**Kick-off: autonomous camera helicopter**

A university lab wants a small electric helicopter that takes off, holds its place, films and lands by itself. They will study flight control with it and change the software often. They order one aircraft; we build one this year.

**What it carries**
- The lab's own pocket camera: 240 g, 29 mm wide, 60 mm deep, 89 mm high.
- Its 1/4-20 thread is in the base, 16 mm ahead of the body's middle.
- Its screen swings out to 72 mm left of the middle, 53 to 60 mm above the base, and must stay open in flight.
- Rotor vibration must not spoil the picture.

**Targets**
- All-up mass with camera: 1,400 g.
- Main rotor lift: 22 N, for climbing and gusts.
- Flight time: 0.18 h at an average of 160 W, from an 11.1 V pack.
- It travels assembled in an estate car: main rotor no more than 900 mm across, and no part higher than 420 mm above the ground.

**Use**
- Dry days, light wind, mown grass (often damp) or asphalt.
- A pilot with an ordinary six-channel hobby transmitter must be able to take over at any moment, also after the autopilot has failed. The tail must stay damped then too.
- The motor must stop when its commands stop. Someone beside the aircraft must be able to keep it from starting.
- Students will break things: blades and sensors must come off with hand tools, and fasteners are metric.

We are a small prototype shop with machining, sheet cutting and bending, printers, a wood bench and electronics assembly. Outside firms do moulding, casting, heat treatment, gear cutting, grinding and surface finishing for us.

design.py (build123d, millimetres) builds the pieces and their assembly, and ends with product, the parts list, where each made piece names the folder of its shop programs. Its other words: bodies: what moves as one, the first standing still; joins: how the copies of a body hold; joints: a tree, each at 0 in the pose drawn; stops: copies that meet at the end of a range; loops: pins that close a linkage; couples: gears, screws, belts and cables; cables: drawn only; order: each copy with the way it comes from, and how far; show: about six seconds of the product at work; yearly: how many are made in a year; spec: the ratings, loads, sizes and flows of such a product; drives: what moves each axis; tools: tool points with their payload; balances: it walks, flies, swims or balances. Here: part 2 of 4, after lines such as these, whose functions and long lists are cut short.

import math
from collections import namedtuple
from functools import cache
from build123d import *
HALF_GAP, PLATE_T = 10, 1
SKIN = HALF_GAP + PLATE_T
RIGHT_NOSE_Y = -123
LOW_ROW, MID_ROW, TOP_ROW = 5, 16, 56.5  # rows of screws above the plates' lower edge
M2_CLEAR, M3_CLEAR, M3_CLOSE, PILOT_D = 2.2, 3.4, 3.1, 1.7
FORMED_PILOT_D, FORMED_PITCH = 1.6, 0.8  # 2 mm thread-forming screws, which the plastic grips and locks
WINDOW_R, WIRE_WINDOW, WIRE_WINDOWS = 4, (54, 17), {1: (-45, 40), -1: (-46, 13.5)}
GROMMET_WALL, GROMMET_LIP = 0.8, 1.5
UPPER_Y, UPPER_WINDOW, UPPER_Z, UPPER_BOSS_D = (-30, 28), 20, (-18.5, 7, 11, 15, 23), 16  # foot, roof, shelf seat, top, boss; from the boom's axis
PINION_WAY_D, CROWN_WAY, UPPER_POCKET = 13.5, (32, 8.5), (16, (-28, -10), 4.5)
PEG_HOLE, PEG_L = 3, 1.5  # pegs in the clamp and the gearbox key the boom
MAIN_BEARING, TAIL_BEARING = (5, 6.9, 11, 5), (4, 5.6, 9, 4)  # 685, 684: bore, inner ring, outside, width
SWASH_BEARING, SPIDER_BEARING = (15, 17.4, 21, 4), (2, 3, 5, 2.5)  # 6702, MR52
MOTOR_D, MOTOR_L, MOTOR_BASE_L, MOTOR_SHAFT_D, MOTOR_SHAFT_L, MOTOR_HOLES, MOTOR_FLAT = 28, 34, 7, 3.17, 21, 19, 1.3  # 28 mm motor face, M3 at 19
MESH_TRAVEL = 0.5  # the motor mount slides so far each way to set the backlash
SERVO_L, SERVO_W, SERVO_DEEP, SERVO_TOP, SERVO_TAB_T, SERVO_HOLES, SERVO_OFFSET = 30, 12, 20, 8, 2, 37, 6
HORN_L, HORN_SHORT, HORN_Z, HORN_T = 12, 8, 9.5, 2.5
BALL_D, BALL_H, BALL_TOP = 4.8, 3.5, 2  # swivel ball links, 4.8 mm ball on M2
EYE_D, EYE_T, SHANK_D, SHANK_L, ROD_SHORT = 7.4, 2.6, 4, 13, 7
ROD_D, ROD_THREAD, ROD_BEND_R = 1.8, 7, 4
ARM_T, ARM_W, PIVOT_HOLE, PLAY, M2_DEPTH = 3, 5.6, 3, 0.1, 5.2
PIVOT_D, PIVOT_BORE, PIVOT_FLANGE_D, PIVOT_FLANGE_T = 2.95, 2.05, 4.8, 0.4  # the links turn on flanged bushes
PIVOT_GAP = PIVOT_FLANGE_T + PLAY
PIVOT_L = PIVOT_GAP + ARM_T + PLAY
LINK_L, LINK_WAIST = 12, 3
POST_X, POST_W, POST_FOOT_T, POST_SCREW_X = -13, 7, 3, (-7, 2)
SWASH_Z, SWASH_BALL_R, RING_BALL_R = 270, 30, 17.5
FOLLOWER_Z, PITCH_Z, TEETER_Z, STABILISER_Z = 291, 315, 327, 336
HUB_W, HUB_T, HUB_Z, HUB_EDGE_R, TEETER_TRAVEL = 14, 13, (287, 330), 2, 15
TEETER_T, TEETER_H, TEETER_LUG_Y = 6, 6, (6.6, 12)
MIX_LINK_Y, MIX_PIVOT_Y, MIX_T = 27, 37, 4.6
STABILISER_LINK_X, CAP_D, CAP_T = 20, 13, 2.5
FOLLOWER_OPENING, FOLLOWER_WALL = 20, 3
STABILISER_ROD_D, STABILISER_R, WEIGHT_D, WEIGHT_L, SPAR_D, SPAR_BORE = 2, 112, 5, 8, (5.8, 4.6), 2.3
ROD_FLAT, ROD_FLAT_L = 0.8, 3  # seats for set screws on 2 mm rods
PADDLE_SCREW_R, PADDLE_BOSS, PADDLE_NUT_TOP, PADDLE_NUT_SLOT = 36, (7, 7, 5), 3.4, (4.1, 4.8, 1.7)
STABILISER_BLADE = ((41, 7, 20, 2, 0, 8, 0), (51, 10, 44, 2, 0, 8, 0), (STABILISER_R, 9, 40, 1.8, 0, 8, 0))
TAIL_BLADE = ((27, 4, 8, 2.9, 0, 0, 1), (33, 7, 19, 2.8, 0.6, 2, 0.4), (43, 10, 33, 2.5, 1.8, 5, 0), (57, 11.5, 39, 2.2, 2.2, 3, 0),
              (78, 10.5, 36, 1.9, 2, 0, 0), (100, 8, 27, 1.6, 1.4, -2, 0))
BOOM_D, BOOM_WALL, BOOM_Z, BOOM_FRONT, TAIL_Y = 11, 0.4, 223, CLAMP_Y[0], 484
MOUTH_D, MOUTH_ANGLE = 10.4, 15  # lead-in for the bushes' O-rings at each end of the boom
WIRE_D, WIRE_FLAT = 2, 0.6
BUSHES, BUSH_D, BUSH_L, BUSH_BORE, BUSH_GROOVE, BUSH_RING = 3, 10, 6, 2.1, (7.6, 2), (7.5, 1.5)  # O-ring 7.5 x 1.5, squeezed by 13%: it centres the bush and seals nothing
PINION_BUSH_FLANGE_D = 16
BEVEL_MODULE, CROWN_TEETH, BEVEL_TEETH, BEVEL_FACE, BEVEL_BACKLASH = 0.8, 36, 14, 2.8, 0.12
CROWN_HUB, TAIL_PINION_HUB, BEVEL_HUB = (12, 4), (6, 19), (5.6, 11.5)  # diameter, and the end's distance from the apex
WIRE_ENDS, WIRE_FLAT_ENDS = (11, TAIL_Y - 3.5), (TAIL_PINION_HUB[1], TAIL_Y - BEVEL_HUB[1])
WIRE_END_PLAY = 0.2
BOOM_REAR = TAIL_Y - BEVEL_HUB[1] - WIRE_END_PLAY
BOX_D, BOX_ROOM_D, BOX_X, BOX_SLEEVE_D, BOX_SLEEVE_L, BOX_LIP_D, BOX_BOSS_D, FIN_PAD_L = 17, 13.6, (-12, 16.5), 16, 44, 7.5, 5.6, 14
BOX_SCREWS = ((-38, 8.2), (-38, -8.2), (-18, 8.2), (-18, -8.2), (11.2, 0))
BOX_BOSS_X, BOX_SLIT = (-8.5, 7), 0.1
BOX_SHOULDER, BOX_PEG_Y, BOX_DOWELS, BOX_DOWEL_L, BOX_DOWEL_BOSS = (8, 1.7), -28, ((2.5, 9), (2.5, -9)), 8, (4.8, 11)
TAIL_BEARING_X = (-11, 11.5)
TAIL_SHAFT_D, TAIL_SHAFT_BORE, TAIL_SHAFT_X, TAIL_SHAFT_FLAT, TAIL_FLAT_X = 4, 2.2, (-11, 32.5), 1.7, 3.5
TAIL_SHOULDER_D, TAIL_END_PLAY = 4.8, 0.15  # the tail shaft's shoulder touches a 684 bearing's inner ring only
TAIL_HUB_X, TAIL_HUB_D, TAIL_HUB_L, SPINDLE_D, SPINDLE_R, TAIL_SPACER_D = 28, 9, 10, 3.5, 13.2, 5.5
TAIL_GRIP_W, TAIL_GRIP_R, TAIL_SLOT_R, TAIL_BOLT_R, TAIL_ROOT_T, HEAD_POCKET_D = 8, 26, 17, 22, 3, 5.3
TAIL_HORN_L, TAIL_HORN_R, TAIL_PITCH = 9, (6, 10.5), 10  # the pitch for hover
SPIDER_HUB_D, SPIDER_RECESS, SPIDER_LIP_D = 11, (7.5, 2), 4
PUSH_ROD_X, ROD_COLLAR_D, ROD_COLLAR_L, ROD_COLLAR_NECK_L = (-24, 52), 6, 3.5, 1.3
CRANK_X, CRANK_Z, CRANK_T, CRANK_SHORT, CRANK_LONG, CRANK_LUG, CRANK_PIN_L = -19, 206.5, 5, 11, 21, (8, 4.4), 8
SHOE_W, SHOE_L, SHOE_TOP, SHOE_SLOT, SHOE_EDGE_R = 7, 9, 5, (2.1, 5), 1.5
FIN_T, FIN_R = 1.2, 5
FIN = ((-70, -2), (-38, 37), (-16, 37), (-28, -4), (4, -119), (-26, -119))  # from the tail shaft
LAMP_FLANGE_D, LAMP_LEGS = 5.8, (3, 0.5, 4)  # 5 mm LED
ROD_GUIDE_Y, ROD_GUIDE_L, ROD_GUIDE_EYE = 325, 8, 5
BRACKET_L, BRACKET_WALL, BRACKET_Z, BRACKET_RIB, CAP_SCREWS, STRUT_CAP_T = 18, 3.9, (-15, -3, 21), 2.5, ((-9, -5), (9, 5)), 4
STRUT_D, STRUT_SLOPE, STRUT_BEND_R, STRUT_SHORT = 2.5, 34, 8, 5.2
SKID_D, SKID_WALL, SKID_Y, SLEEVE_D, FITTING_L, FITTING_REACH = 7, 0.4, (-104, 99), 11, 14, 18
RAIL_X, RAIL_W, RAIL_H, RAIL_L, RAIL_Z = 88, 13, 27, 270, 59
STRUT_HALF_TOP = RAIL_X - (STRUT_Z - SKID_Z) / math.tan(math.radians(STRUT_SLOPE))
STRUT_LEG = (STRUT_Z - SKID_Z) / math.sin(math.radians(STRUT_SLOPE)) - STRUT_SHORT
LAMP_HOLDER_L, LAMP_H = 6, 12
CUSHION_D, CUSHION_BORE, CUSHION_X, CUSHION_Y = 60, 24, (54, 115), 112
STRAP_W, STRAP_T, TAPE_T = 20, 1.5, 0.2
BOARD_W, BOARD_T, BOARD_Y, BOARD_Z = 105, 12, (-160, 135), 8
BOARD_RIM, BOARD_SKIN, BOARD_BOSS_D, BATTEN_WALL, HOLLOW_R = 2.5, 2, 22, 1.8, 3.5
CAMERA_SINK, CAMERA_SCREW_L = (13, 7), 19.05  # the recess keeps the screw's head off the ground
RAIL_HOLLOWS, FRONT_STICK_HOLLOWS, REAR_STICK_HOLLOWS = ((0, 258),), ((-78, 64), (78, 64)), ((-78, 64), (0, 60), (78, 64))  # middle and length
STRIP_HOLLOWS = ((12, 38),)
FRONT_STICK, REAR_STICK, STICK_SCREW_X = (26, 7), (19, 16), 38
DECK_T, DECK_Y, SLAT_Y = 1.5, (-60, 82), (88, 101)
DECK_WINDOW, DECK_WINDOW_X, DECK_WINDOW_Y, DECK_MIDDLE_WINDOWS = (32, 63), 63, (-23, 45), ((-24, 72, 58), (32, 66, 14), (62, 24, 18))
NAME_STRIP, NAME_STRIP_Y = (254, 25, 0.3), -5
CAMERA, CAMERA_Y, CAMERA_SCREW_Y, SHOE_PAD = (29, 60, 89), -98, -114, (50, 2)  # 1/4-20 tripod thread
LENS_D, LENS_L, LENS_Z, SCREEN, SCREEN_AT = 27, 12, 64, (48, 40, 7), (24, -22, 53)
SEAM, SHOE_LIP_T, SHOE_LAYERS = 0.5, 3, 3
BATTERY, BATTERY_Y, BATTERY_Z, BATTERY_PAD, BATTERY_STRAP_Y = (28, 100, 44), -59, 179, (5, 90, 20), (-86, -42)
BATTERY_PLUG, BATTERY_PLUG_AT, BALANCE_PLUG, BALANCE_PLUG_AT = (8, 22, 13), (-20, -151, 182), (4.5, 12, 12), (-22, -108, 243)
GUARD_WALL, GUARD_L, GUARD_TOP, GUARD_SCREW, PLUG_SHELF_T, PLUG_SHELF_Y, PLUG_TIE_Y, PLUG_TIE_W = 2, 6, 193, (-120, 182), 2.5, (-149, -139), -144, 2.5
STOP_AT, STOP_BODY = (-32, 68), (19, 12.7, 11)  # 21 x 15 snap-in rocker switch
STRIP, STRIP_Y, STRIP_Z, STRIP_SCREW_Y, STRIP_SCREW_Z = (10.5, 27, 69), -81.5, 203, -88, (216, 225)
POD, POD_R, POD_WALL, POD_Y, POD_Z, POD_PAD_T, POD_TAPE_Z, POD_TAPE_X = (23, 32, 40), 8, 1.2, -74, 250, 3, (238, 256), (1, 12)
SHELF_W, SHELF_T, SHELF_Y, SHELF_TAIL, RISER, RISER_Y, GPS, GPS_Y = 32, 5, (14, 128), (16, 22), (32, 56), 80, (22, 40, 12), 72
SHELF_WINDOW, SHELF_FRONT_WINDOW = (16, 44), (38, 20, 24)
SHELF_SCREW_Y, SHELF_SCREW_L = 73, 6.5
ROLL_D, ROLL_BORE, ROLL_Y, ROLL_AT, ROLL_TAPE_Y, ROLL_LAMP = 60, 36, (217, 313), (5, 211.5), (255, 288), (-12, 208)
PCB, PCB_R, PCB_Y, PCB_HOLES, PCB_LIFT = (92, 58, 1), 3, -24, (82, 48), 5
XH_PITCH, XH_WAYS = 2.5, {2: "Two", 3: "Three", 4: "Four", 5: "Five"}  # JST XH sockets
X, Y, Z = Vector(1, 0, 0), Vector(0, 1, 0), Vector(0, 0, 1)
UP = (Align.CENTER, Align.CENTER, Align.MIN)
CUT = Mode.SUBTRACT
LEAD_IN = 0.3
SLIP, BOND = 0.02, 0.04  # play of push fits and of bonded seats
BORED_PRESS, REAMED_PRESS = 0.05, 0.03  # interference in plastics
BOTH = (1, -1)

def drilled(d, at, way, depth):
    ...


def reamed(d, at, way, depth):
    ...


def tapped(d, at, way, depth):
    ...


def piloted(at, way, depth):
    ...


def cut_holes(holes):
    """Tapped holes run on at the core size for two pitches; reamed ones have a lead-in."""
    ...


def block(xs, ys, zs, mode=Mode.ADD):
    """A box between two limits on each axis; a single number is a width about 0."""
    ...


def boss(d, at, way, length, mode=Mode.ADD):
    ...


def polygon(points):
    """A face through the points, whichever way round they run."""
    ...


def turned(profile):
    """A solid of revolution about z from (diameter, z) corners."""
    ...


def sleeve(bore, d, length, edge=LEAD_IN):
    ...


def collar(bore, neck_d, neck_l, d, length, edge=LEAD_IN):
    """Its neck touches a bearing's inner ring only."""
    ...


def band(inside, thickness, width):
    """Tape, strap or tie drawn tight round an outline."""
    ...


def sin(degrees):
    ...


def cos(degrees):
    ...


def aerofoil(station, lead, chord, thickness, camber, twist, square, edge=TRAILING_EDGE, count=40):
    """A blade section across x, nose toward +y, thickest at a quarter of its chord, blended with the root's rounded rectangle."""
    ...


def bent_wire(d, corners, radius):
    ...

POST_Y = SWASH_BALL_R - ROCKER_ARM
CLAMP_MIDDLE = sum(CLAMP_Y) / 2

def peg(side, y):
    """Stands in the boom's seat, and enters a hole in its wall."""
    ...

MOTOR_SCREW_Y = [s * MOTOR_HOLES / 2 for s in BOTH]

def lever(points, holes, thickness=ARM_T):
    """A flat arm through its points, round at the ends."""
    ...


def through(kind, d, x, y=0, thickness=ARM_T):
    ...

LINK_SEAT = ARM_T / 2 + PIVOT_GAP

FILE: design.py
MIXING_ARM_HOLES = [through(drilled, PIVOT_HOLE, 0), *(through(drilled, FORMED_PILOT_D, MIX_PIVOT_Y - y, 0, MIX_T) for y in (MIX_LINK_Y, RING_BALL_R))]
FLAT_LINK_HOLES = [through(drilled, PIVOT_HOLE, x) for x in (0, LINK_L)]


def make_mixing_arm():
    """Thicker where the screws go in. It gives the pitch plate a third of the swashplate's tilt and two thirds of the teeter's."""
    with BuildPart() as part:
        add(lever([(0, 0), (MIX_PIVOT_Y - RING_BALL_R, 0)], MIXING_ARM_HOLES, MIX_T))
        block(ARM_W + 0.4, ARM_W, (ARM_T, MIX_T), CUT)
    return part.part


def make_flat_link():
    """Its waist lets the mixing rod's eye pass at full teeter."""
    with BuildPart() as part:
        with BuildSketch() as flat:
            Rectangle(LINK_L, LINK_WAIST, align=(Align.MIN, Align.CENTER))
            with Locations((0, 0), (LINK_L, 0)):
                Circle(ARM_W / 2)
            fillet([v for v in flat.vertices() if 0 < v.X < LINK_L and abs(v.Y) > 1], 1.5)
        extrude(amount=ARM_T)
        cut_holes(FLAT_LINK_HOLES)
    return part.part


STUD_SEAT_X = STABILISER_LINK_X - BALL_H
FOLLOWER_CHEEK = HUB_T / 2 + PIVOT_GAP
FOLLOWER_HOLES = [*(drilled(PIVOT_HOLE, (0, s * (FOLLOWER_CHEEK + ARM_T), 0), -s * Y, ARM_T + 1) for s in BOTH),
                  piloted((STUD_SEAT_X, 0, 0), -X, STUD_SEAT_X - FOLLOWER_OPENING / 2 + 1), piloted((-RING_BALL_R, LINK_SEAT, 0), Y, MIX_T + 1)]


def make_follower_arm():
    """Turns the swashplate's ring by one end and pitches the stabiliser by the other."""
    with BuildPart() as part:
        with BuildSketch() as flat:
            RectangleRounded(FOLLOWER_OPENING + 2 * FOLLOWER_WALL, 2 * (FOLLOWER_CHEEK + ARM_T), 5)
            with Locations((STUD_SEAT_X / 2, 0)):
                Rectangle(STUD_SEAT_X, ARM_W)
            with Locations((-RING_BALL_R - ARM_W / 2, LINK_SEAT)):
                Rectangle(RING_BALL_R / 2 + 1, MIX_T, align=(Align.MIN, Align.MIN))
            fillet([v for v in flat.vertices() if FOLLOWER_OPENING / 2 < abs(v.X) < FOLLOWER_OPENING / 2 + FOLLOWER_WALL + 0.1 and abs(abs(v.Y) - ARM_W / 2) < 0.01], 1.5)
            RectangleRounded(FOLLOWER_OPENING, 2 * FOLLOWER_CHEEK, 2, mode=CUT)
        extrude(amount=ARM_W / 2, both=True)
        cut_holes(FOLLOWER_HOLES)
    return part.part


HINGED_LINK_L = FOLLOWER_Z - SWASH_Z - SHANK_L
HINGED_LINK_HOLES = [drilled(PIVOT_HOLE, (0, 0, ARM_T / 2), -Z, ARM_T + 1), tapped(2, (HINGED_LINK_L, 0, 0), -X, M2_DEPTH - 0.6)]


def make_hinged_link():
    with BuildPart() as part:
        with BuildSketch():
            Circle(ARM_W / 2)
            Rectangle(HINGED_LINK_L, ARM_W, align=(Align.MIN, Align.CENTER))
        extrude(amount=ARM_T / 2, both=True)
        block((ARM_W / 2 + 0.9, HINGED_LINK_L), ARM_W, ARM_W)
        cut_holes(HINGED_LINK_HOLES)
    return part.part


STABILISER_HUB_H = 6
STABILISER_HUB_HOLES = [drilled(2, (0, CAP_D / 2, 0), -Y, CAP_D + 1), piloted((STUD_SEAT_X, 0, 0), -X, M2_DEPTH), tapped(2, (0, 0, STABILISER_HUB_H / 2 + CAP_T), -Z, CAP_T + STABILISER_HUB_H / 2)]


def make_stabiliser_hub():
    with BuildPart() as part:
        with BuildSketch() as flat:
            Rectangle(STABILISER_HUB_H, CAP_D)
            Rectangle(STUD_SEAT_X, ARM_W, align=(Align.MIN, Align.CENTER))
            fillet([v for v in flat.vertices() if abs(abs(v.Y) - ARM_W / 2) < 0.01 and v.X < STUD_SEAT_X - 1], 2)
        extrude(amount=STABILISER_HUB_H / 2, both=True)
        boss(CAP_D, (0, 0, STABILISER_HUB_H / 2), Z, CAP_T)
        cut_holes(STABILISER_HUB_HOLES)
    return part.part


def make_stabiliser_blade():
    """A set screw in a captive nut sets its pitch by the rod's flat, and the weight keeps it on."""
    start, (slot_w, slot_l, slot_h) = TEETER_LUG_Y[1] + PLAY, PADDLE_NUT_SLOT
    with BuildPart() as part:
        loft([aerofoil(*row) for row in STABILISER_BLADE], ruled=True)
        with Locations(Plane((start, 0, 0), z_dir=X)):
            Cone(SPAR_D[0] / 2, SPAR_D[1] / 2, STABILISER_R - start, align=UP)
        with Locations((PADDLE_SCREW_R, 0, 0)):
            Box(*PADDLE_BOSS, align=UP)
        boss(SPAR_BORE, (start, 0, 0), X, STABILISER_R - start, CUT)
        block((PADDLE_SCREW_R - slot_w / 2, PADDLE_SCREW_R + slot_w / 2), (-slot_l / 2, slot_l), (PADDLE_NUT_TOP - slot_h, PADDLE_NUT_TOP), CUT)
        boss(M2_CLEAR, (PADDLE_SCREW_R, 0, 0), Z, PADDLE_BOSS[2], CUT)
    return part.part


STABILISER_ROD_L = 2 * (STABILISER_R + WEIGHT_L - 1)
STABILISER_FLATS = [(middle - ROD_FLAT_L / 2, middle + ROD_FLAT_L / 2) for middle in (-PADDLE_SCREW_R, 0, PADDLE_SCREW_R)]
WEIGHT = sleeve(2, WEIGHT_D, WEIGHT_L)


def make_stabiliser_rod():
    """M2 at both ends, and three flats in one plane for the set screws of hub and blades."""
    with BuildPart() as part:
        boss(STABILISER_ROD_D, (0, 0, -STABILISER_ROD_L / 2), Z, STABILISER_ROD_L)
        for flat in STABILISER_FLATS:
            block((ROD_FLAT, STABILISER_ROD_D), STABILISER_ROD_D, flat, CUT)
    return part.part


def make_stabiliser_weight():
    return turned(WEIGHT)


PIVOT_BUSH = [(PIVOT_BORE, 0), (PIVOT_FLANGE_D, 0), (PIVOT_FLANGE_D, PIVOT_FLANGE_T), (PIVOT_D, PIVOT_FLANGE_T), (PIVOT_D, PIVOT_L - PLAY), (PIVOT_D - 2 * PLAY, PIVOT_L), (PIVOT_BORE, PIVOT_L)]


def make_pivot_bush():
    """Its screw is tightened on it and leaves the link free; the flange spreads 125 N over the seat at 8 MPa."""
    return turned(PIVOT_BUSH)


def make_link_rod(length):
    """Wire with M2 rolled on both ends."""
    with BuildPart() as part:
        boss(ROD_D, (0, 0, 0), Z, length)
        for z, way in ((0, Z), (length, -Z)):
            boss(2, (0, 0, z), way, min(ROD_THREAD, length / 2))
    return part.part


def make_roll_rod():
    """Set outward and aft, so that its upper link stands nearly square to the swashplate's ball."""
    corners = [p - ROLL_ROD[0] for p in ROLL_ROD]
    with BuildPart() as part:
        add(bent_wire(ROD_D, corners, ROD_BEND_R))
        for a, b in (corners[:2], corners[:-3:-1]):
            boss(2, a, b - a, ROD_THREAD)
    return part.part


# ---------------------------------------------------------------- Boom and tail
def tube(d, bore, length):
    with BuildPart() as part:
        with BuildSketch():
            Circle(d / 2)
            Circle(bore / 2, mode=CUT)
        extrude(amount=length)
    return part.part


BOOM_L, BOOM_BORE = BOOM_REAR - BOOM_FRONT, BOOM_D - 2 * BOOM_WALL
MOUTH_L = (MOUTH_D - BOOM_BORE) / 2 / math.tan(math.radians(MOUTH_ANGLE))
BUSH = sleeve(BUSH_BORE, BUSH_D, BUSH_L)
BUSH_GROOVE_Z = tuple(BUSH_L / 2 - s * BUSH_GROOVE[1] / 2 for s in BOTH)


BOOM_HOLES = [drilled(PEG_HOLE, (BOOM_D / 2, 0, y - BOOM_FRONT), -X, BOOM_D + 1) for y in (CLAMP_MIDDLE, TAIL_Y + BOX_PEG_Y)]
PINION_BUSH_Y = TAIL_PINION_HUB[1] + WIRE_END_PLAY
PINION_BUSH = [(d, y - PINION_BUSH_Y) for d, y in (
    (PINION_WAY_D - SLIP - 2 * LEAD_IN, PINION_BUSH_Y), (PINION_WAY_D - SLIP, PINION_BUSH_Y + LEAD_IN), (PINION_WAY_D - SLIP, UPPER_Y[1]), (PINION_BUSH_FLANGE_D, UPPER_Y[1]),
    (PINION_BUSH_FLANGE_D, BOOM_FRONT), (BOOM_BORE - BOND, BOOM_FRONT), (BOOM_BORE - BOND, BOOM_FRONT + BUSH_L - LEAD_IN), (BOOM_BORE - BOND - 2 * LEAD_IN, BOOM_FRONT + BUSH_L))]


def make_boom():
    """The O-rings go in from both ends, wetted with soap: the edges of the lead-ins and of the peg holes are rounded inside."""
    with BuildPart() as part:
        add(tube(BOOM_D, BOOM_BORE, BOOM_L))
        with Locations(Plane.XY, Plane((0, 0, BOOM_L), z_dir=-Z)):
            Cone(MOUTH_D / 2, BOOM_BORE / 2, MOUTH_L, align=UP, mode=CUT)
        cut_holes(BOOM_HOLES)
    return part.part


def make_pinion_bush():
    """Centres boom and pinion in the upper block; its flange stops against the block and sets the pinion's depth."""
    return turned([(BUSH_BORE, 0), *PINION_BUSH, (BUSH_BORE, PINION_BUSH[-1][1])])


def make_wire_bush():
    """With the pinion's bush, three of them keep the wire's whirling speed at over twice its running speed."""
    near, far = BUSH_GROOVE_Z
    return turned([*BUSH[:3], (BUSH_D, near), (BUSH_GROOVE[0], near), (BUSH_GROOVE[0], far), (BUSH_D, far), *BUSH[3:]])


def make_drive_wire():
    """Along x, with a flat on top at each end. The teeth's thrust seats each gear against its flat's end, and its mate keeps it on."""
    with BuildPart() as part:
        boss(WIRE_D, (WIRE_ENDS[0], 0, 0), X, WIRE_ENDS[1] - WIRE_ENDS[0])
        for ends in zip(WIRE_ENDS, WIRE_FLAT_ENDS):
            block(ends, WIRE_D, (WIRE_FLAT, WIRE_D), CUT)
    return part.part


CRANK_Y = -CRANK_SHORT
CRANK_LUG_Z = CRANK_Z + CRANK_T + PLAY - BOOM_Z


def gearbox_half(side):
    """Each half holds one bearing. They meet on two dowels, and are slit only where they clamp the boom, which stands against a shoulder."""
    room_front = BOOM_REAR - TAIL_Y
    with BuildPart() as part:
        boss(BOX_D, (BOX_X[0], 0, 0), X, BOX_X[1] - BOX_X[0])
        chamfer(part.edges().filter_by(GeomType.CIRCLE), 2)
        boss(BOX_SLEEVE_D, (0, 0, 0), -Y, BOX_SLEEVE_L)
        for y, z in BOX_SCREWS:
            boss(BOX_BOSS_D, (BOX_BOSS_X[0], y, z), X, BOX_BOSS_X[1] - BOX_BOSS_X[0])
        for y, z in BOX_DOWELS:
            boss(BOX_DOWEL_BOSS[0], (-BOX_DOWEL_BOSS[1] / 2, y, z), X, BOX_DOWEL_BOSS[1])
        block(BOX_BOSS_X, (BOX_ROOM_D / 2, BOX_SCREWS[-1][0]), BOX_BOSS_D)
        block((BOX_BOSS_X[0], 0), (-BOX_SLEEVE_L, FIN_PAD_L - BOX_SLEEVE_L), 2 * BOX_SCREWS[0][1] + 1)
        lug_y = (CRANK_Y - CRANK_LUG[0] / 2, CRANK_Y + CRANK_LUG[0] / 2)
        block((CRANK_X, -2), lug_y, (CRANK_LUG_Z, CRANK_LUG_Z + CRANK_LUG[1]))
        block((BOX_X[0] + 2, -2), lug_y, (CRANK_LUG_Z, 0))
        boss(CRANK_LUG[0], (CRANK_X, CRANK_Y, CRANK_LUG_Z), Z, CRANK_LUG[1])
        boss(BOX_ROOM_D - 0.4, (0, 0, 0), -Y, -room_front - BOX_SHOULDER[1], CUT)
        boss(BOX_SHOULDER[0], (0, 0, 0), -Y, -room_front, CUT)
        boss(BOX_ROOM_D, (TAIL_BEARING_X[0] + TAIL_BEARING[3], 0, 0), X, TAIL_BEARING_X[1] - TAIL_BEARING_X[0] - TAIL_BEARING[3], CUT)
        boss(BOOM_D, (0, room_front, 0), -Y, BOX_SLEEVE_L, CUT)
        peg(side, BOX_PEG_Y)
        boss(BOX_LIP_D, (BOX_X[0], 0, 0), X, BOX_X[1] - BOX_X[0], CUT)
        block((0, -side * BOX_SLEEVE_L), 3 * BOX_SLEEVE_L, BOX_SLEEVE_L, CUT)
        block(2 * BOX_SLIT, (-BOX_SLEEVE_L, room_front), BOX_SLEEVE_L, CUT)
        cut_holes(gearbox_holes(side))
    return part.part


def gearbox_holes(side):
    seat = reamed(TAIL_BEARING[2] - REAMED_PRESS, (TAIL_BEARING_X[1] if side > 0 else TAIL_BEARING_X[0] + TAIL_BEARING[3], 0, 0), side * X, TAIL_BEARING[3])
    screws = [drilled(PILOT_D if side > 0 else 2.4, (0, y, z), side * X, BOX_D / 2 + 0.5) for y, z in BOX_SCREWS]
    dowels = [reamed(2 - REAMED_PRESS if side > 0 else 2 + SLIP, (0, y, z), side * X, BOX_DOWEL_BOSS[1] / 2 + 1) for y, z in BOX_DOWELS]
    return [seat, *dowels, *screws, *([drilled(2.05, (CRANK_X, CRANK_Y, CRANK_LUG_Z), Z, CRANK_LUG[1] + 1)] if side < 0 else [])]


def make_left_gearbox():
    return gearbox_half(1)


def make_right_gearbox():
    return gearbox_half(-1)


MITRE_REACH = BEVEL_MODULE * BEVEL_TEETH / 2 / sin(45)
MITRE_TOE = (MITRE_REACH + 1.25 * BEVEL_MODULE) * cos(45) * (1 - BEVEL_FACE / MITRE_REACH)  # the shaft bevel's small face, from its apex
TAIL_SHOULDER_X = (TAIL_BEARING_X[0] + TAIL_BEARING[3] + TAIL_END_PLAY, MITRE_TOE)


def make_tail_shaft():
    """A hardened tube along x; its flat drives the bevel wheel and takes the hub's set screw.
    Its shoulder locates it: outward through the bevel wheel on the left bearing, inward on the right bearing."""
    with BuildPart() as part:
        boss(TAIL_SHAFT_D, (TAIL_SHAFT_X[0], 0, 0), X, TAIL_SHAFT_X[1] - TAIL_SHAFT_X[0])
        boss(TAIL_SHOULDER_D, (TAIL_SHOULDER_X[0], 0, 0), X, TAIL_SHOULDER_X[1] - TAIL_SHOULDER_X[0])
        boss(TAIL_SHAFT_BORE, (TAIL_SHAFT_X[0], 0, 0), X, TAIL_SHAFT_X[1] - TAIL_SHAFT_X[0], CUT)
        block((TAIL_FLAT_X, TAIL_SHAFT_X[1]), TAIL_SHOULDER_D, (TAIL_SHAFT_FLAT, TAIL_SHAFT_D), CUT)
    return part.part


TAIL_SPACER_X = TAIL_BEARING_X[1] + TAIL_BEARING[3]
TAIL_SPACER = sleeve(TAIL_SHAFT_D + PLAY, TAIL_SPACER_D, TAIL_HUB_X - TAIL_HUB_D / 2 - TAIL_SPACER_X, 0.15)


def make_tail_spacer():
    return turned(TAIL_SPACER)


TAIL_HUB_END = [(TAIL_HUB_D, TAIL_HUB_L / 2), (SPINDLE_D, TAIL_HUB_L / 2), (SPINDLE_D, SPINDLE_R - 0.2), (SPINDLE_D - 0.4, SPINDLE_R)]
TAIL_HUB_HOLES = [reamed(TAIL_SHAFT_D + SLIP, (TAIL_HUB_D / 2, 0, 0), -X, TAIL_HUB_D + 1), tapped(2.5, (0, -TAIL_HUB_D / 2, 0), Y, TAIL_HUB_D / 2),
                  *(tapped(2, (0, 0, s * SPINDLE_R), -s * Z, 6) for s in BOTH)]


def make_tail_hub():
    with BuildPart() as part:
        add(turned([(0, -SPINDLE_R), *((d, -z) for d, z in TAIL_HUB_END[::-1]), *TAIL_HUB_END, (0, SPINDLE_R)]))
        cut_holes(TAIL_HUB_HOLES)
    return part.part


TAIL_GRIP_ROOT = TAIL_HUB_L / 2 + PLAY
TAIL_GRIP_HOLES = [drilled(SPINDLE_D + PLAY, (TAIL_GRIP_ROOT, 0, 0), X, SPINDLE_R - TAIL_GRIP_ROOT + 1), drilled(2.05, (TAIL_BOLT_R, 0, TAIL_GRIP_W / 2), -Z, TAIL_GRIP_W + 1),
                   piloted((TAIL_HORN_R[1], -TAIL_HORN_L, 0), -X, TAIL_HORN_R[1] - TAIL_GRIP_ROOT + 1)]


def make_tail_grip():
    with BuildPart() as part:
        with BuildSketch() as flat:
            with Locations((TAIL_GRIP_ROOT, 0)):
                Rectangle(TAIL_BOLT_R - TAIL_GRIP_ROOT, TAIL_GRIP_W, align=(Align.MIN, Align.CENTER))
            with Locations((TAIL_BOLT_R, 0)):
                Circle(TAIL_GRIP_R - TAIL_BOLT_R)
            with Locations((TAIL_GRIP_ROOT, 0)):
                Rectangle(TAIL_HORN_R[1] - TAIL_GRIP_ROOT, TAIL_HORN_L + ARM_W / 2, align=(Align.MIN, Align.MAX))
            fillet(flat.vertices().sort_by_distance((TAIL_HORN_R[1], -TAIL_GRIP_W / 2))[0], 1.5)
        extrude(amount=TAIL_GRIP_W / 2, both=True)
        block((TAIL_SLOT_R, TAIL_GRIP_R), TAIL_GRIP_W, TAIL_ROOT_T, CUT)
        boss(HEAD_POCKET_D, (SPINDLE_R - PLAY, 0, 0), X, TAIL_GRIP_R, CUT)
        cut_holes(TAIL_GRIP_HOLES)
    return part.part


TAIL_BLADE_HOLES = [drilled(2.05, (TAIL_BOLT_R, 0, TAIL_ROOT_T / 2), -Z, TAIL_ROOT_T + 1)]


def make_tail_blade():
    with BuildPart() as part:
        loft([aerofoil(*row) for row in TAIL_BLADE])
        with Locations((TAIL_BOLT_R, 0, -TAIL_ROOT_T / 2)):
            add(turned(sleeve(0, TAIL_GRIP_W + 0.4, TAIL_ROOT_T)))
        block((TAIL_BOLT_R, TAIL_BLADE[0][0]), TAIL_GRIP_W + 0.4, TAIL_ROOT_T)
        cut_holes(TAIL_BLADE_HOLES)
    return part.part


SPIDER_SEAT_Z = SPIDER_RECESS[1] - ARM_W / 2
SPIDER_HOLES = [piloted((s * TAIL_HORN_R[1], s * TAIL_HORN_L, 0), -s * X, TAIL_HORN_R[1] - TAIL_HORN_R[0] + 1) for s in BOTH]


def make_spider():
    """Links to both grips; the blades, which want to lie flat, keep its lip against its ball bearing."""
    inner, outer = TAIL_HORN_R
    half = [(3.5, 0), (outer, TAIL_HORN_L - ARM_W / 2), (outer, TAIL_HORN_L + ARM_W / 2), (inner, TAIL_HORN_L + ARM_W / 2), (inner, TAIL_HORN_L), (0, 3.5)]
    with BuildPart() as part:
        with BuildSketch() as flat:
            polygon([(s * x, s * y) for s in BOTH for x, y in half])
            Circle(SPIDER_HUB_D / 2)
            fillet([v for v in flat.vertices() if abs(math.hypot(v.X, v.Y) - SPIDER_HUB_D / 2) < 0.01 and v.X * v.Y > 0.01], 1.5)
        extrude(amount=ARM_W / 2, both=True)
        boss(SPIDER_RECESS[0], (0, 0, -ARM_W / 2), Z, SPIDER_RECESS[1], CUT)
        boss(SPIDER_BEARING[2] - BORED_PRESS, (0, 0, SPIDER_SEAT_Z), Z, SPIDER_BEARING[3], CUT)
        boss(SPIDER_LIP_D, (0, 0, SPIDER_SEAT_Z), Z, ARM_W, CUT)
        cut_holes(SPIDER_HOLES)
    return part.part


PUSH_ROD_FLAT_Z = tuple(CRANK_X - PUSH_ROD_X[0] - s * ROD_FLAT_L / 2 for s in BOTH)


def make_push_rod():
    """Bronze, oiled at both ends of the shaft that turns round it; the shoe's set screw stands in its flat."""
    with BuildPart() as part:
        boss(WIRE_D, (0, 0, 0), Z, PUSH_ROD_X[1] - PUSH_ROD_X[0])
        block((ROD_FLAT, WIRE_D), WIRE_D, PUSH_ROD_FLAT_Z, CUT)
    return part.part


ROD_COLLAR = collar(WIRE_D + SLIP, SPIDER_BEARING[1], ROD_COLLAR_NECK_L, ROD_COLLAR_D, ROD_COLLAR_L, 0.2)
ROD_COLLAR_SCREW_Z = ROD_COLLAR_NECK_L + ROD_COLLAR_L / 2
ROD_COLLAR_HOLES = [tapped(2, (ROD_COLLAR_D / 2, 0, ROD_COLLAR_SCREW_Z), -X, ROD_COLLAR_D / 2)]


def make_rod_collar():
    with BuildPart() as part:
        add(turned(ROD_COLLAR))
        cut_holes(ROD_COLLAR_HOLES)
    return part.part


SHOE_HOLES = [drilled(WIRE_D + 0.05, (SHOE_W / 2, 0, 0), -X, SHOE_W + 1), tapped(2, (0, 0, SHOE_TOP), -Z, SHOE_TOP)]


def make_pitch_shoe():
    """Lies on the bellcrank, which keeps the push rod from turning."""
    with BuildPart() as part:
        block(SHOE_W, SHOE_L, (CRANK_LUG_Z, SHOE_TOP))
        block(SHOE_SLOT[0], SHOE_L, (CRANK_LUG_Z, CRANK_LUG_Z + SHOE_SLOT[1]), CUT)
        fillet(part.edges().filter_by(Axis.Y).group_by(Axis.Z)[-1], SHOE_EDGE_R)
        cut_holes(SHOE_HOLES)
    return part.part


CRANK_HOLES = [through(*hole, CRANK_T) for hole in ((drilled, 2.05, 0, 0), (drilled, FORMED_PILOT_D, CRANK_LONG, 0), (reamed, 2 - REAMED_PRESS, 0, CRANK_SHORT))]


def make_bellcrank():
    return lever([(CRANK_LONG, 0), (0, 0), (0, CRANK_SHORT)], CRANK_HOLES, CRANK_T)


def fin_outline():
    with BuildSketch() as outline:
        polygon(FIN)
        fillet(outline.vertices(), FIN_R)
    return outline.sketch


def make_fin():
    with BuildPart() as part:
        with BuildSketch():
            add(fin_outline())
            with Locations(*BOX_SCREWS[:2]):
                Circle(1.2, mode=CUT)
        extrude(amount=FIN_T)
    return part.part


def make_rod_guide():
    """A ring that is glued on the boom, and keeps the tail rod from buckling; the eye lies on +x."""
    reach = GUIDE_REACH.length
    with BuildPart() as part:
        with BuildSketch():
            Circle(BOOM_D / 2 + 1.5)
            Rectangle(reach, 3, align=(Align.MIN, Align.CENTER))
            with Locations((reach, 0)):
                Circle(ROD_GUIDE_EYE / 2 + 1.4)
                Circle(ROD_GUIDE_EYE / 2, mode=CUT)
            Circle((BOOM_D + PLAY) / 2, mode=CUT)
        extrude(amount=ROD_GUIDE_L / 2, both=True)
    return part.part


# ---------------------------------------------------------------- Landing gear
BRACKET_X = SKIN + BRACKET_WALL

def make_strut_bracket():
    """A saddle under both plates, with half of the strut's groove."""
    low, bridge, top = BRACKET_Z
    with BuildPart() as part:
        block(2 * (BRACKET_X + BRACKET_RIB), BRACKET_L, (low + PLAY, top))
        chamfer(part.edges().filter_by(Axis.Y).group_by(Axis.Z)[-1], BRACKET_RIB)
        block(2 * SKIN, BRACKET_L, (bridge, top), CUT)
        for s in BOTH:
            block((s * BRACKET_X, s * 2 * BRACKET_X), BRACKET_L / 2, (bridge, top), CUT)
        block(SKIN, BRACKET_L - 4, (low + 4, bridge), CUT)
        block(2 * SKIN, BRACKET_L - 4, (low + 9, bridge), CUT)
        boss(STRUT_D, (-2 * SKIN, 0, low), X, 4 * SKIN, CUT)
        cut_holes([*(drilled(d, (2 * SKIN, 0, row), -X, 4 * SKIN) for d, row in ((3 + 2 * MESH_TRAVEL, LOW_ROW), (M3_CLEAR, MID_ROW))), *(drilled(PILOT_D, (x, y, low), Z, 8) for x, y in CAP_SCREWS)])
    return part.part


def make_strut_cap():
    with BuildPart() as part:
        with BuildSketch(Plane.XY.offset(-PLAY)):
            RectangleRounded(2 * BRACKET_X, BRACKET_L, 3)
        extrude(amount=PLAY - STRUT_CAP_T)
        boss(STRUT_D, (-2 * SKIN, 0, 0), X, 4 * SKIN, CUT)
        cut_holes([drilled(2.4, (x, y, 0), -Z, STRUT_CAP_T) for x, y in CAP_SCREWS])
    return part.part


STRUT = [(s * x, 0, z) for s in BOTH for x, z in ((STRUT_HALF_TOP + STRUT_LEG * cos(STRUT_SLOPE), -STRUT_LEG * sin(STRUT_SLOPE)), (STRUT_HALF_TOP, 0))[::s]]


def make_strut():
    return bent_wire(STRUT_D, STRUT, STRUT_BEND_R)


def make_skid():
    return tube(SKID_D, SKID_D - 2 * SKID_WALL, SKID_Y[1] - SKID_Y[0])


def saddle(length):
    """A sleeve round the skid, along z, with a flat foot on -y that stands on the rail."""
    with BuildPart() as part:
        with BuildSketch():
            Circle(SLEEVE_D / 2)
            Rectangle(SLEEVE_D, SLEEVE_D / 2, align=(Align.CENTER, Align.MAX))
        extrude(amount=length / 2, both=True)
    return part.part


def make_skid_fitting():
    way = Vector(-cos(STRUT_SLOPE), sin(STRUT_SLOPE), 0)
    with BuildPart() as part:
        add(saddle(FITTING_L))
        boss(SKID_D, (0, 0, 0), way, FITTING_REACH)
        boss(SKID_D + PLAY, (0, 0, -FITTING_L / 2), Z, FITTING_L, CUT)
        boss(STRUT_D + PLAY, way * STRUT_SHORT, way, FITTING_REACH, CUT)
    return part.part


def make_skid_toe():
    with BuildPart() as part:
        add(bent_wire(SKID_D, [(0, 0, 0), (0, -6, 0), (0, -11, 9)], 5))
        boss(SKID_D - 2 * SKID_WALL - PLAY, (0, 0, 0), Y, 8)
    return part.part


def make_lamp_holder():
    with BuildPart() as part:
        add(saddle(LAMP_HOLDER_L))
        block(SLEEVE_D - 2, (0, LAMP_H), LAMP_HOLDER_L)
        fillet(part.edges().filter_by(Axis.Z).group_by(Axis.Y)[-1], 1)
        boss(SKID_D + PLAY, (0, 0, -LAMP_HOLDER_L / 2), Z, LAMP_HOLDER_L, CUT)
        block(3.4, (LAMP_H - 6.5, LAMP_H), LAMP_HOLDER_L, CUT)
    return part.part


# ---------------------------------------------------------------- Camera carriage and wooden mounts
def batten(length, section, holes=(), hollows=()):
    """Sawn stock along x, standing on z = 0."""
    with BuildPart() as part:
        block(length, section[0], (0, section[1]))
        for x, hollow_length in hollows:
            with BuildSketch():
                with Locations((x, 0)):
                    RectangleRounded(hollow_length, section[0] - 2 * BATTEN_WALL, HOLLOW_R)
            extrude(amount=section[1] - BATTEN_WALL, mode=CUT)
        cut_holes(holes)
    return part.part


STICK_L = 2 * CUSHION_X[1]
CAMERA_HOLE, STICK_SCREW_L = 6.6, (6.5, 13)
FRONT_STICK_HOLES, REAR_STICK_HOLES = ([drilled(PILOT_D, (s * STICK_SCREW_X, 0, 0), Z, length - BOARD_SKIN + 0.7) for s in BOTH] for length in STICK_SCREW_L)
FRONT_STICK_HOLES.append(drilled(CAMERA_HOLE, (0, CAMERA_SCREW_Y + CUSHION_Y, 0), Z, FRONT_STICK[1] + 1))
STRIP_HOLES = [drilled(M3_CLEAR, (z - STRIP_Z - STRIP[2] / 2, STRIP_Y - STRIP_SCREW_Y, STRIP[0]), -Z, STRIP[0] + 1) for z in STRIP_SCREW_Z]
STICK_SCREWS = [(s * STICK_SCREW_X, t * CUSHION_Y) for t in (-1, 1) for s in BOTH]
BOARD_HOLES = [drilled(CAMERA_HOLE, (0, CAMERA_SCREW_Y, BOARD_T), -Z, BOARD_T + 1), drilled(CAMERA_SINK[0], (0, CAMERA_SCREW_Y, 0), Z, CAMERA_SINK[1]), *(drilled(2.4, (x, y, BOARD_T), -Z, BOARD_SKIN + 1) for x, y in STICK_SCREWS)]


def make_rail():
    return batten(RAIL_L, (RAIL_W, RAIL_H), hollows=RAIL_HOLLOWS)


def make_front_stick():
    return batten(STICK_L, FRONT_STICK, FRONT_STICK_HOLES, FRONT_STICK_HOLLOWS)


def make_rear_stick():
    return batten(STICK_L, REAR_STICK, REAR_STICK_HOLES, REAR_STICK_HOLLOWS)


def make_sensor_strip():
    return batten(STRIP[2], (STRIP[1], STRIP[0]), STRIP_HOLES, STRIP_HOLLOWS)


def make_camera_board():
    with BuildPart() as part:
        block(BOARD_W, BOARD_Y, (0, BOARD_T))
        with BuildSketch():
            with Locations((0, sum(BOARD_Y) / 2)):
                RectangleRounded(BOARD_W - 2 * BOARD_RIM, BOARD_Y[1] - BOARD_Y[0] - 2 * BOARD_RIM, HOLLOW_R)
            with Locations((0, CAMERA_SCREW_Y)):
                Circle(BOARD_BOSS_D / 2, mode=CUT)
        extrude(amount=BOARD_T - BOARD_SKIN, mode=CUT)
        cut_holes(BOARD_HOLES)
    return part.part


def make_camera_shoe():
    """Its ribbed lip hooks over the stick's front edge."""
    width, thickness = SHOE_PAD
    front, layer = -FRONT_STICK[0] / 2 - SHOE_LIP_T, (FRONT_STICK[1] + thickness) / SHOE_LAYERS
    with BuildPart() as part:
        block(width, (front, FRONT_STICK[0] / 2), (-FRONT_STICK[1], thickness))
        with Locations(*((0, front, thickness - k * layer) for k in range(1, SHOE_LAYERS))):
            Box(width, SEAM, SEAM, rotation=(45, 0, 0), mode=CUT)
        block(width, FRONT_STICK[0], (-FRONT_STICK[1], 0), CUT)
        boss(CAMERA_HOLE, (0, CAMERA_SCREW_Y + CUSHION_Y, 0), Z, thickness, CUT)
    return part.part


DECK_W = 2 * RAIL_X + RAIL_W
PCB_SCREWS = [(s * PCB_HOLES[0] / 2, PCB_Y + t * PCB_HOLES[1] / 2) for s in BOTH for t in BOTH]


def make_deck():
    with BuildPart() as part:
        with BuildSketch():
            with Locations((0, sum(DECK_Y) / 2)):
                Rectangle(DECK_W, DECK_Y[1] - DECK_Y[0])
            with Locations(*((s * DECK_WINDOW_X, y) for s in BOTH for y in DECK_WINDOW_Y)):
                RectangleRounded(*DECK_WINDOW, 6, mode=CUT)
            for y, width, length in DECK_MIDDLE_WINDOWS:
                with Locations((0, y)):
                    RectangleRounded(width, length, 6, mode=CUT)
            with Locations(*PCB_SCREWS):
                Circle(M3_CLEAR / 2, mode=CUT)
            with Locations(STOP_AT):
                Rectangle(*(size + 2 * PLAY for size in STOP_BODY[:2]), mode=CUT)
        extrude(amount=DECK_T)
    return part.part


def panel(width, length, thickness, radius=0):
    with BuildPart() as part:
        with BuildSketch():
            RectangleRounded(width, length, radius) if radius else Rectangle(width, length)
        extrude(amount=thickness)
    return part.part


def make_slat():
    return panel(DECK_W, SLAT_Y[1] - SLAT_Y[0], DECK_T)


def make_name_strip():
    return panel(*NAME_STRIP)


def make_riser():
    with BuildPart() as part:
        with BuildSketch():
            Rectangle(*RISER)
            RectangleRounded(*SHELF_WINDOW, 3, mode=CUT)
        extrude(amount=SHELF_T)
    return part.part


def make_battery_pad():
    return panel(*BATTERY_PAD[1:], BATTERY_PAD[0], 2)


def make_sensor_pad():
    return panel(*POD[1:], POD_PAD_T, POD_R)


SHELF_HOLES = [drilled(M2_CLEAR, (x, POST_Y, SHELF_T), -Z, SHELF_T + 1) for x in POST_SCREW_X]
SHELF_HOLES.append(drilled(PILOT_D, (SHELF_W / 2, SHELF_SCREW_Y, SHELF_T / 2), -X, SHELF_SCREW_L + 0.5))


def make_shelf():
    front, rear = SHELF_Y
    with BuildPart() as part:
        with BuildSketch():
            polygon([(s * w / 2, y) for s in BOTH for w, y in ((SHELF_W, front), (SHELF_W, rear - SHELF_TAIL[1]), (SHELF_TAIL[0], rear))[::s]])
            for y, width, length in ((RISER_Y, *SHELF_WINDOW), SHELF_FRONT_WINDOW):
                with Locations((0, y)):
                    RectangleRounded(width, length, 3, mode=CUT)
        extrude(amount=SHELF_T)
        cut_holes(SHELF_HOLES)
    return part.part


CUSHION_L, ROLL_L = CUSHION_X[1] - CUSHION_X[0], ROLL_Y[1] - ROLL_Y[0]


def make_cushion():
    return tube(CUSHION_D, CUSHION_BORE, CUSHION_L)


def make_sensor_roll():
    return tube(ROLL_D, ROLL_BORE, ROLL_L)


POD_CABLE_Z = POD_TAPE_X[1] + 1.5


def make_sensor_pod():
    """Open toward its foam pad; the ribbon leaves through the slot below."""
    depth, width, height = POD
    with BuildPart() as part:
        for inset, mode in ((0, Mode.ADD), (POD_WALL, CUT)):
            with BuildPart(mode=mode) as skin:
                with BuildSketch():
                    RectangleRounded(width - 2 * inset, height - 2 * inset, POD_R - inset)
                extrude(amount=depth - inset)
                fillet(skin.edges().group_by(Axis.Z)[-1], POD_R - 0.5 - inset)
        block(9, (-height, 0), (POD_CABLE_Z - 1.2, POD_CABLE_Z + 1.2), CUT)
    return part.part


GUARD_X = -HALF_GAP - PLATE_T / 2
PLUG_SEAT_Z = BATTERY_PLUG_AT[2] - BATTERY_PLUG[2] / 2
PLUG_SIDES = tuple(BATTERY_PLUG_AT[0] - s * BATTERY_PLUG[0] / 2 for s in BOTH)


def make_plug_holder():
    """Sheathes the right plate's nose where the battery's leads pass it, and carries their plug."""
    half, foot, back = PLATE_T / 2 + GUARD_WALL, PLUG_SEAT_Z - PLUG_SHELF_T, RIGHT_NOSE_Y + GUARD_L
    (outer, inner), (front, rear) = PLUG_SIDES, PLUG_SHELF_Y
    with BuildPart() as part:
        with BuildSketch(Plane.XY.offset(foot)):
            with Locations((GUARD_X, RIGHT_NOSE_Y)):
                Circle(half)
                Rectangle(2 * half, GUARD_L, align=(Align.CENTER, Align.MIN))
        extrude(amount=GUARD_TOP - foot)
        with BuildSketch(Plane.XY.offset(foot)):
            polygon([(outer, front), (inner, front), (inner, rear), (GUARD_X + half, RIGHT_NOSE_Y), (GUARD_X - half, back), (outer, rear)])
        extrude(amount=PLUG_SHELF_T)
        block((-SKIN, -HALF_GAP), (RIGHT_NOSE_Y, back), (foot, GUARD_TOP), CUT)
        cut_holes([drilled(M2_CLEAR, (GUARD_X - half, *GUARD_SCREW), X, 2 * half)])
    return part.part


def make_autopilot_board():
    with BuildPart() as part:
        with BuildSketch():
            RectangleRounded(*PCB[:2], PCB_R)
            with GridLocations(*PCB_HOLES, 2, 2):
                Circle(1.6, mode=CUT)
        extrude(amount=PCB[2])
    return part.part


# ---------------------------------------------------------------- Bought parts
def hex_socket(across, top, depth):
    with Locations((0, 0, top)):
        for turn in (0, 60, 120):
            Box(across, across / math.sqrt(3), 2 * depth, rotation=(0, 0, turn), mode=CUT)


def shank(d, length):
    return [(0, -length), (0.76 * d, -length), (d, 0.12 * d - length), (d, 0)]


@cache
def make_cap_screw(d, length):
    head, key = {2: (3.8, 1.5), 3: (5.5, 2.5)}[d]
    with BuildPart() as part:
        add(turned([*shank(d, length), (head, 0), (head, 0.9 * d), (0.92 * head, d), (0, d)]))
        hex_socket(key, d, 0.55 * d)
    return part.part


@cache
def make_button_screw(length):
    with BuildPart() as part:
        add(turned([*shank(3, length), (5.7, 0), (5.7, 0.25), (5.2, 0.66), (4, 1.25), (2.6, 1.65), (0, 1.65)]))
        hex_socket(2, 1.65, 1.1)
    return part.part


def cross_head(profile, size):
    with BuildPart() as part:
        add(turned(profile))
        top = profile[-1][1]
        for sides in ((size, size / 5), (size / 5, size)):
            block(*sides, (top - size / 3, top), CUT)
    return part.part


@cache
def make_pan_screw(d, length):
    head, height = {2: (4, 1.6), 3: (5.6, 2.4), 6.35: (12, 4)}[d]
    return cross_head([*shank(d, length), (head, 0), (head, 0.45 * height), (0.6 * head, height), (0, height)], head / 2)


@cache
def make_tapping_screw(length):
    return cross_head([(0, -length), (0.4, -length), (2.2, 1.76 - length), (2.2, 0), (4.2, 0), (4.2, 1.06), (2.8, 1.83), (0, 1.83)], 2)


@cache
def make_set_screw(d, length):
    with BuildPart() as part:
        add(turned([*shank(d, length), (0, 0)]))
        hex_socket({2: 0.9, 2.5: 1.3, 3: 1.5}[d], 0, 0.39 * length)
    return part.part


@cache
def make_nut(d, locking=True):
    across, height, collar = {2: (4, 1.6, 2.2), 3: (5.5, 2.4, 4)}[d]
    with BuildPart() as part:
        with BuildSketch():
            RegularPolygon(across / 2, 6, major_radius=False)
        extrude(amount=height)
        if locking:
            with Locations((0, 0, height)):
                Cone(0.47 * across, 0.4 * across, collar - height, align=UP)
        boss(d, (0, 0, 0), Z, collar, CUT)
    return part.part


@cache
def make_dowel(d, length):
    return turned(sleeve(0, d, length, d / 10))


def make_o_ring(bore, cord):
    with BuildPart() as part:
        Torus((bore + cord) / 2, cord / 2)
    return part.part


def make_threaded_rod(d, length):
    return turned([(0, -length), (d, -length), (d, 0), (0, 0)])


@cache
def make_pivot_screw(length):
    with BuildPart() as part:
        add(turned([*shank(2, length), (4, 0), (4, 1.3), (0, 1.3)]))
        hex_socket(1.5, 1.3, 1)
    return part.part


def make_rocker_switch():
    """The panel's face lies on z = 0."""
    with BuildPart() as part:
        block(21, 15, (0, 2))
        block(*STOP_BODY[:2], (-STOP_BODY[2], 0))
        block(7.8, 4.8, (-17, -STOP_BODY[2]))
        with BuildSketch(Plane.XZ):
            polygon([(-8.3, 2), (8.3, 2), (8.3, 5), (-8.3, 3)])
        extrude(amount=5, both=True)
    return part.part


def make_link_ball():
    """Captive in its link; it stands on a collar, and the screw goes through it."""
    with BuildPart() as part:
        with Locations((0, 0, BALL_H)):
            Sphere(BALL_D / 2)
        block(BALL_D, BALL_D, (BALL_H + BALL_TOP, 2 * BALL_H), CUT)
        add(turned([(0, 0), (3.8, 0), (3.8, 0.5), (2.7, 1), (2.7, BALL_H), (0, BALL_H)]))
        boss(2.05, (0, 0, 0), Z, 2 * BALL_H, CUT)
    return part.part


def make_ball_link():
    """The eye lies at the origin, the threaded shank along +x."""
    with BuildPart() as part:
        Cylinder(EYE_D / 2, EYE_T)
        block((0, ROD_SHORT - 1), SHANK_D - 0.6, EYE_T)
        boss(SHANK_D, (ROD_SHORT - 2, 0, 0), X, SHANK_L - ROD_SHORT + 2)
        Sphere(BALL_D / 2 + 0.03, mode=CUT)
        boss(2, (ROD_SHORT - 1, 0, 0), X, SHANK_L, CUT)
    return part.part


def make_inner_ring(size):
    return tube(size[1], size[0], size[3])


def make_outer_ring(size):
    return turned(sleeve(size[1] + 0.4, size[2], size[3], min(LEAD_IN, size[0] / 12)))


MOTOR_CORE_D, MOTOR_BELL_T = 22, 2.5


def make_motor_stator():
    with BuildPart() as part:
        add(turned([(MOTOR_SHAFT_D + 0.05, 0), (MOTOR_D - 3, 0), (MOTOR_D, 3), (MOTOR_D, MOTOR_BASE_L), (MOTOR_CORE_D, MOTOR_BASE_L),
                    (MOTOR_CORE_D, MOTOR_L - MOTOR_BELL_T - PLAY), (MOTOR_SHAFT_D + 0.05, MOTOR_L - MOTOR_BELL_T - PLAY)]))
        for y in MOTOR_SCREW_Y:
            boss(3, (0, y, 0), Z, 5, CUT)
    return part.part


MOTOR_SHAFT_Z = -MOTOR_SHAFT_L


def make_motor_rotor():
    bell = MOTOR_L - MOTOR_BELL_T
    with BuildPart() as part:
        add(turned([(0, MOTOR_SHAFT_Z), (MOTOR_SHAFT_D, MOTOR_SHAFT_Z), (MOTOR_SHAFT_D, -0.7), (6, -0.7), (6, -PLAY), (MOTOR_SHAFT_D, -PLAY), (MOTOR_SHAFT_D, bell), (MOTOR_CORE_D + 0.5, bell),
                    (MOTOR_CORE_D + 0.5, MOTOR_BASE_L + 0.5), (MOTOR_D, MOTOR_BASE_L + 0.5), (MOTOR_D, bell), (MOTOR_D - 4, MOTOR_L), (0, MOTOR_L)]))
        block((MOTOR_FLAT, MOTOR_SHAFT_D), MOTOR_SHAFT_D, (MOTOR_SHAFT_Z, MOTOR_SHAFT_Z + 8), CUT)
        with Locations((0, 0, MOTOR_L)):
            with PolarLocations(7.5, 5):
                Cylinder(2.5, 2 * MOTOR_BELL_T, mode=CUT)
    return part.part


def make_servo_case():
    """Its tabs lie on z = 0 and its output on +x."""
    with BuildPart() as part:
        block(SERVO_L, SERVO_W, (-SERVO_DEEP, SERVO_TOP - 1.5))
        fillet(part.edges().filter_by(Axis.Z), 1)
        with BuildSketch():
            RectangleRounded(SERVO_HOLES + 4.6, SERVO_W, 2)
            with GridLocations(SERVO_HOLES, 0, 2, 1):
                Circle(M2_CLEAR / 2, mode=CUT)
        extrude(amount=SERVO_TAB_T)
        boss(SERVO_W - 1, (SERVO_OFFSET, 0, 0), Z, HORN_Z - 0.5)
        boss(SERVO_W / 2, (-1, 0, 0), Z, SERVO_TOP)
        boss(4.9, (SERVO_OFFSET, 0, 0), Z, HORN_Z, CUT)
    return part.part


def make_servo_output():
    """Spline and horn; the horn points to +x."""
    with BuildPart() as part:
        with BuildSketch(Plane.XY.offset(HORN_Z)):
            Circle(4)
            polygon([(0, 4), (0, -4), (HORN_L, -ARM_W / 2), (HORN_L, ARM_W / 2)])
            with Locations((HORN_L, 0)):
                Circle(ARM_W / 2)
            with Locations((HORN_L, 0), (HORN_SHORT, 0)):
                Circle(1, mode=CUT)
        extrude(amount=HORN_T)
        boss(4.8, (0, 0, PLAY), Z, HORN_Z)
        boss(4, (0, 0, HORN_Z + HORN_T), -Z, 1, CUT)
    return part.part


def make_lamp():
    with BuildPart() as part:
        add(turned([(0, 0), (LAMP_FLANGE_D, 0), (LAMP_FLANGE_D, 1), (5, 1), (5, 6.1), (0, 6.1)]))
        with Locations((0, 0, 6.1)):
            Sphere(2.49)
        block(*LAMP_LEGS[:2], (-LAMP_LEGS[2], 0))
    return part.part


@cache
def make_pack(size, radius):
    """A unit in a rounded case, about its middle."""
    with BuildPart() as part:
        Box(*size)
        fillet(part.edges(), radius)
    return part.part


CAMERA_FRONT = -CAMERA[1] / 2


def make_camera_body():
    width, depth, height = CAMERA
    with BuildPart() as part:
        block(width, depth, (0, height))
        fillet(part.edges(), 2)
        block(width - 8, (CAMERA_FRONT, CAMERA_FRONT + 0.6), (12, LENS_Z - LENS_D / 2 - 4), CUT)
        block(width - 10, (CAMERA_FRONT, CAMERA_FRONT + 1), (height - 8, height - 2), CUT)
        for s in BOTH:
            block((s * 7, s * 11), (CAMERA_FRONT, CAMERA_FRONT + 1), (3, 10), CUT)
        block((width / 2 - 1, width / 2), (SCREEN_AT[1] - 2, depth / 2 - 8), (4, SCREEN_AT[2] - 2), CUT)
        for z in (8, 17, 27):
            boss(3.5, (width / 2 - 1, depth / 2 - 14, z), X, 1.5)
        boss(3, (width / 2, depth / 2 - 8, height - 7), X, 0.5)  # power lamp
        for s in BOTH:  # seams between the front's bright strips, its panel and the side covers
            block((s * (width / 2 - 3), s * (width / 2 - 3 - SEAM)), (CAMERA_FRONT, CAMERA_FRONT + SEAM), (0, height), CUT)
            block((s * width / 2, s * (width / 2 - SEAM)), (CAMERA_FRONT + 3, CAMERA_FRONT + 3 + SEAM), (0, height), CUT)
        boss(6.35, (0, CAMERA_SCREW_Y - CAMERA_Y, 0), Z, 6, CUT)
    return part.part


def make_camera_lens():
    return turned([(0, 0), (LENS_D, 0), (LENS_D, 4), (LENS_D - 2, 4), (LENS_D - 2, LENS_L), (LENS_D - 6, LENS_L), (LENS_D - 8, LENS_L - 3), (LENS_D - 11, LENS_L - 3), (LENS_D - 11, LENS_L - 4), (LENS_D - 14, LENS_L - 4.5),
                   (LENS_D - 14, LENS_L - 5.5), (9, LENS_L - 6), (0, LENS_L - 5)])


def make_camera_screen():
    x, y, z = SCREEN_AT
    with BuildPart() as part:
        block((x, x + SCREEN[0]), (y, y + SCREEN[1]), (z, z + SCREEN[2]))
        fillet(part.edges(), 1.5)
        block((x + 4, x + SCREEN[0] - 4), (y + 4, y + SCREEN[1] - 4), (z, z + 0.5), CUT)
        boss(9, (CAMERA[0] / 2, y + 5, z + SCREEN[2] / 2), X, x - CAMERA[0] / 2 + 2)
    return part.part


XH_DEPTH, XH_HEIGHT, XH_WALL, XH_FLOOR, XH_PLUG_H = 5.75, 7, 0.8, 2, 9.8


def xh_width(pins):
    return (pins - 1) * XH_PITCH + 4.9


@cache
def make_socket(pins):
    with BuildPart() as part:
        block(xh_width(pins), XH_DEPTH, (0, XH_HEIGHT))
        block(xh_width(pins) - 2 * XH_WALL, XH_DEPTH - 2 * XH_WALL, (XH_FLOOR, XH_HEIGHT), CUT)
        block(1.5, (0, XH_DEPTH), (XH_FLOOR, XH_HEIGHT), CUT)
    return part.part


@cache
def make_plug(pins):
    with BuildPart() as part:
        block(xh_width(pins) - 2 * XH_WALL, XH_DEPTH - 2 * XH_WALL, (XH_FLOOR, XH_PLUG_H))
        block(1.4, (0, XH_DEPTH / 2), (XH_FLOOR, XH_PLUG_H))
    return part.part


def outline_of(points, radius=0, discs=()):
    with BuildSketch() as outline:
        polygon(points)
        if radius:
            fillet(outline.vertices(), radius)
        for x, y, d in discs:
            with Locations((x, y)):
                Circle(d / 2)
    return outline.sketch


def make_grommet():
    """Edging round a wire window, about the plate's middle."""
    with BuildPart() as part:
        for out, width, mode in ((GROMMET_LIP, PLATE_T + 2 * GROMMET_WALL, Mode.ADD), (GROMMET_LIP, PLATE_T, CUT), (0, PLATE_T, Mode.ADD), (-GROMMET_WALL, PLATE_T + 2 * GROMMET_WALL, CUT)):
            with BuildSketch():
                RectangleRounded(*(size + 2 * out for size in WIRE_WINDOW), WINDOW_R + out)
            extrude(amount=width / 2, both=True, mode=mode)
    return part.part


def make_cushion_strap():
    """Through the cushion's bore and over the rail."""
    inner, outer = CUSHION_X
    low, rail_top = CUSHION_D / 2 + CUSHION_BORE / 2 - STRAP_T, RAIL_Z + RAIL_H
    corners = [(inner, low), (outer, low), (outer, CUSHION_D), (outer - 7, rail_top - 11), (RAIL_X + RAIL_W / 2 + 3, rail_top), (RAIL_X - RAIL_W / 2 - 2.5, rail_top), (inner, CUSHION_D)]
    with BuildSketch() as loop:
        polygon(corners)
        fillet([v for v in loop.vertices() if v.Y > low + 1], 5)
    return band(loop.sketch, STRAP_T, STRAP_W)
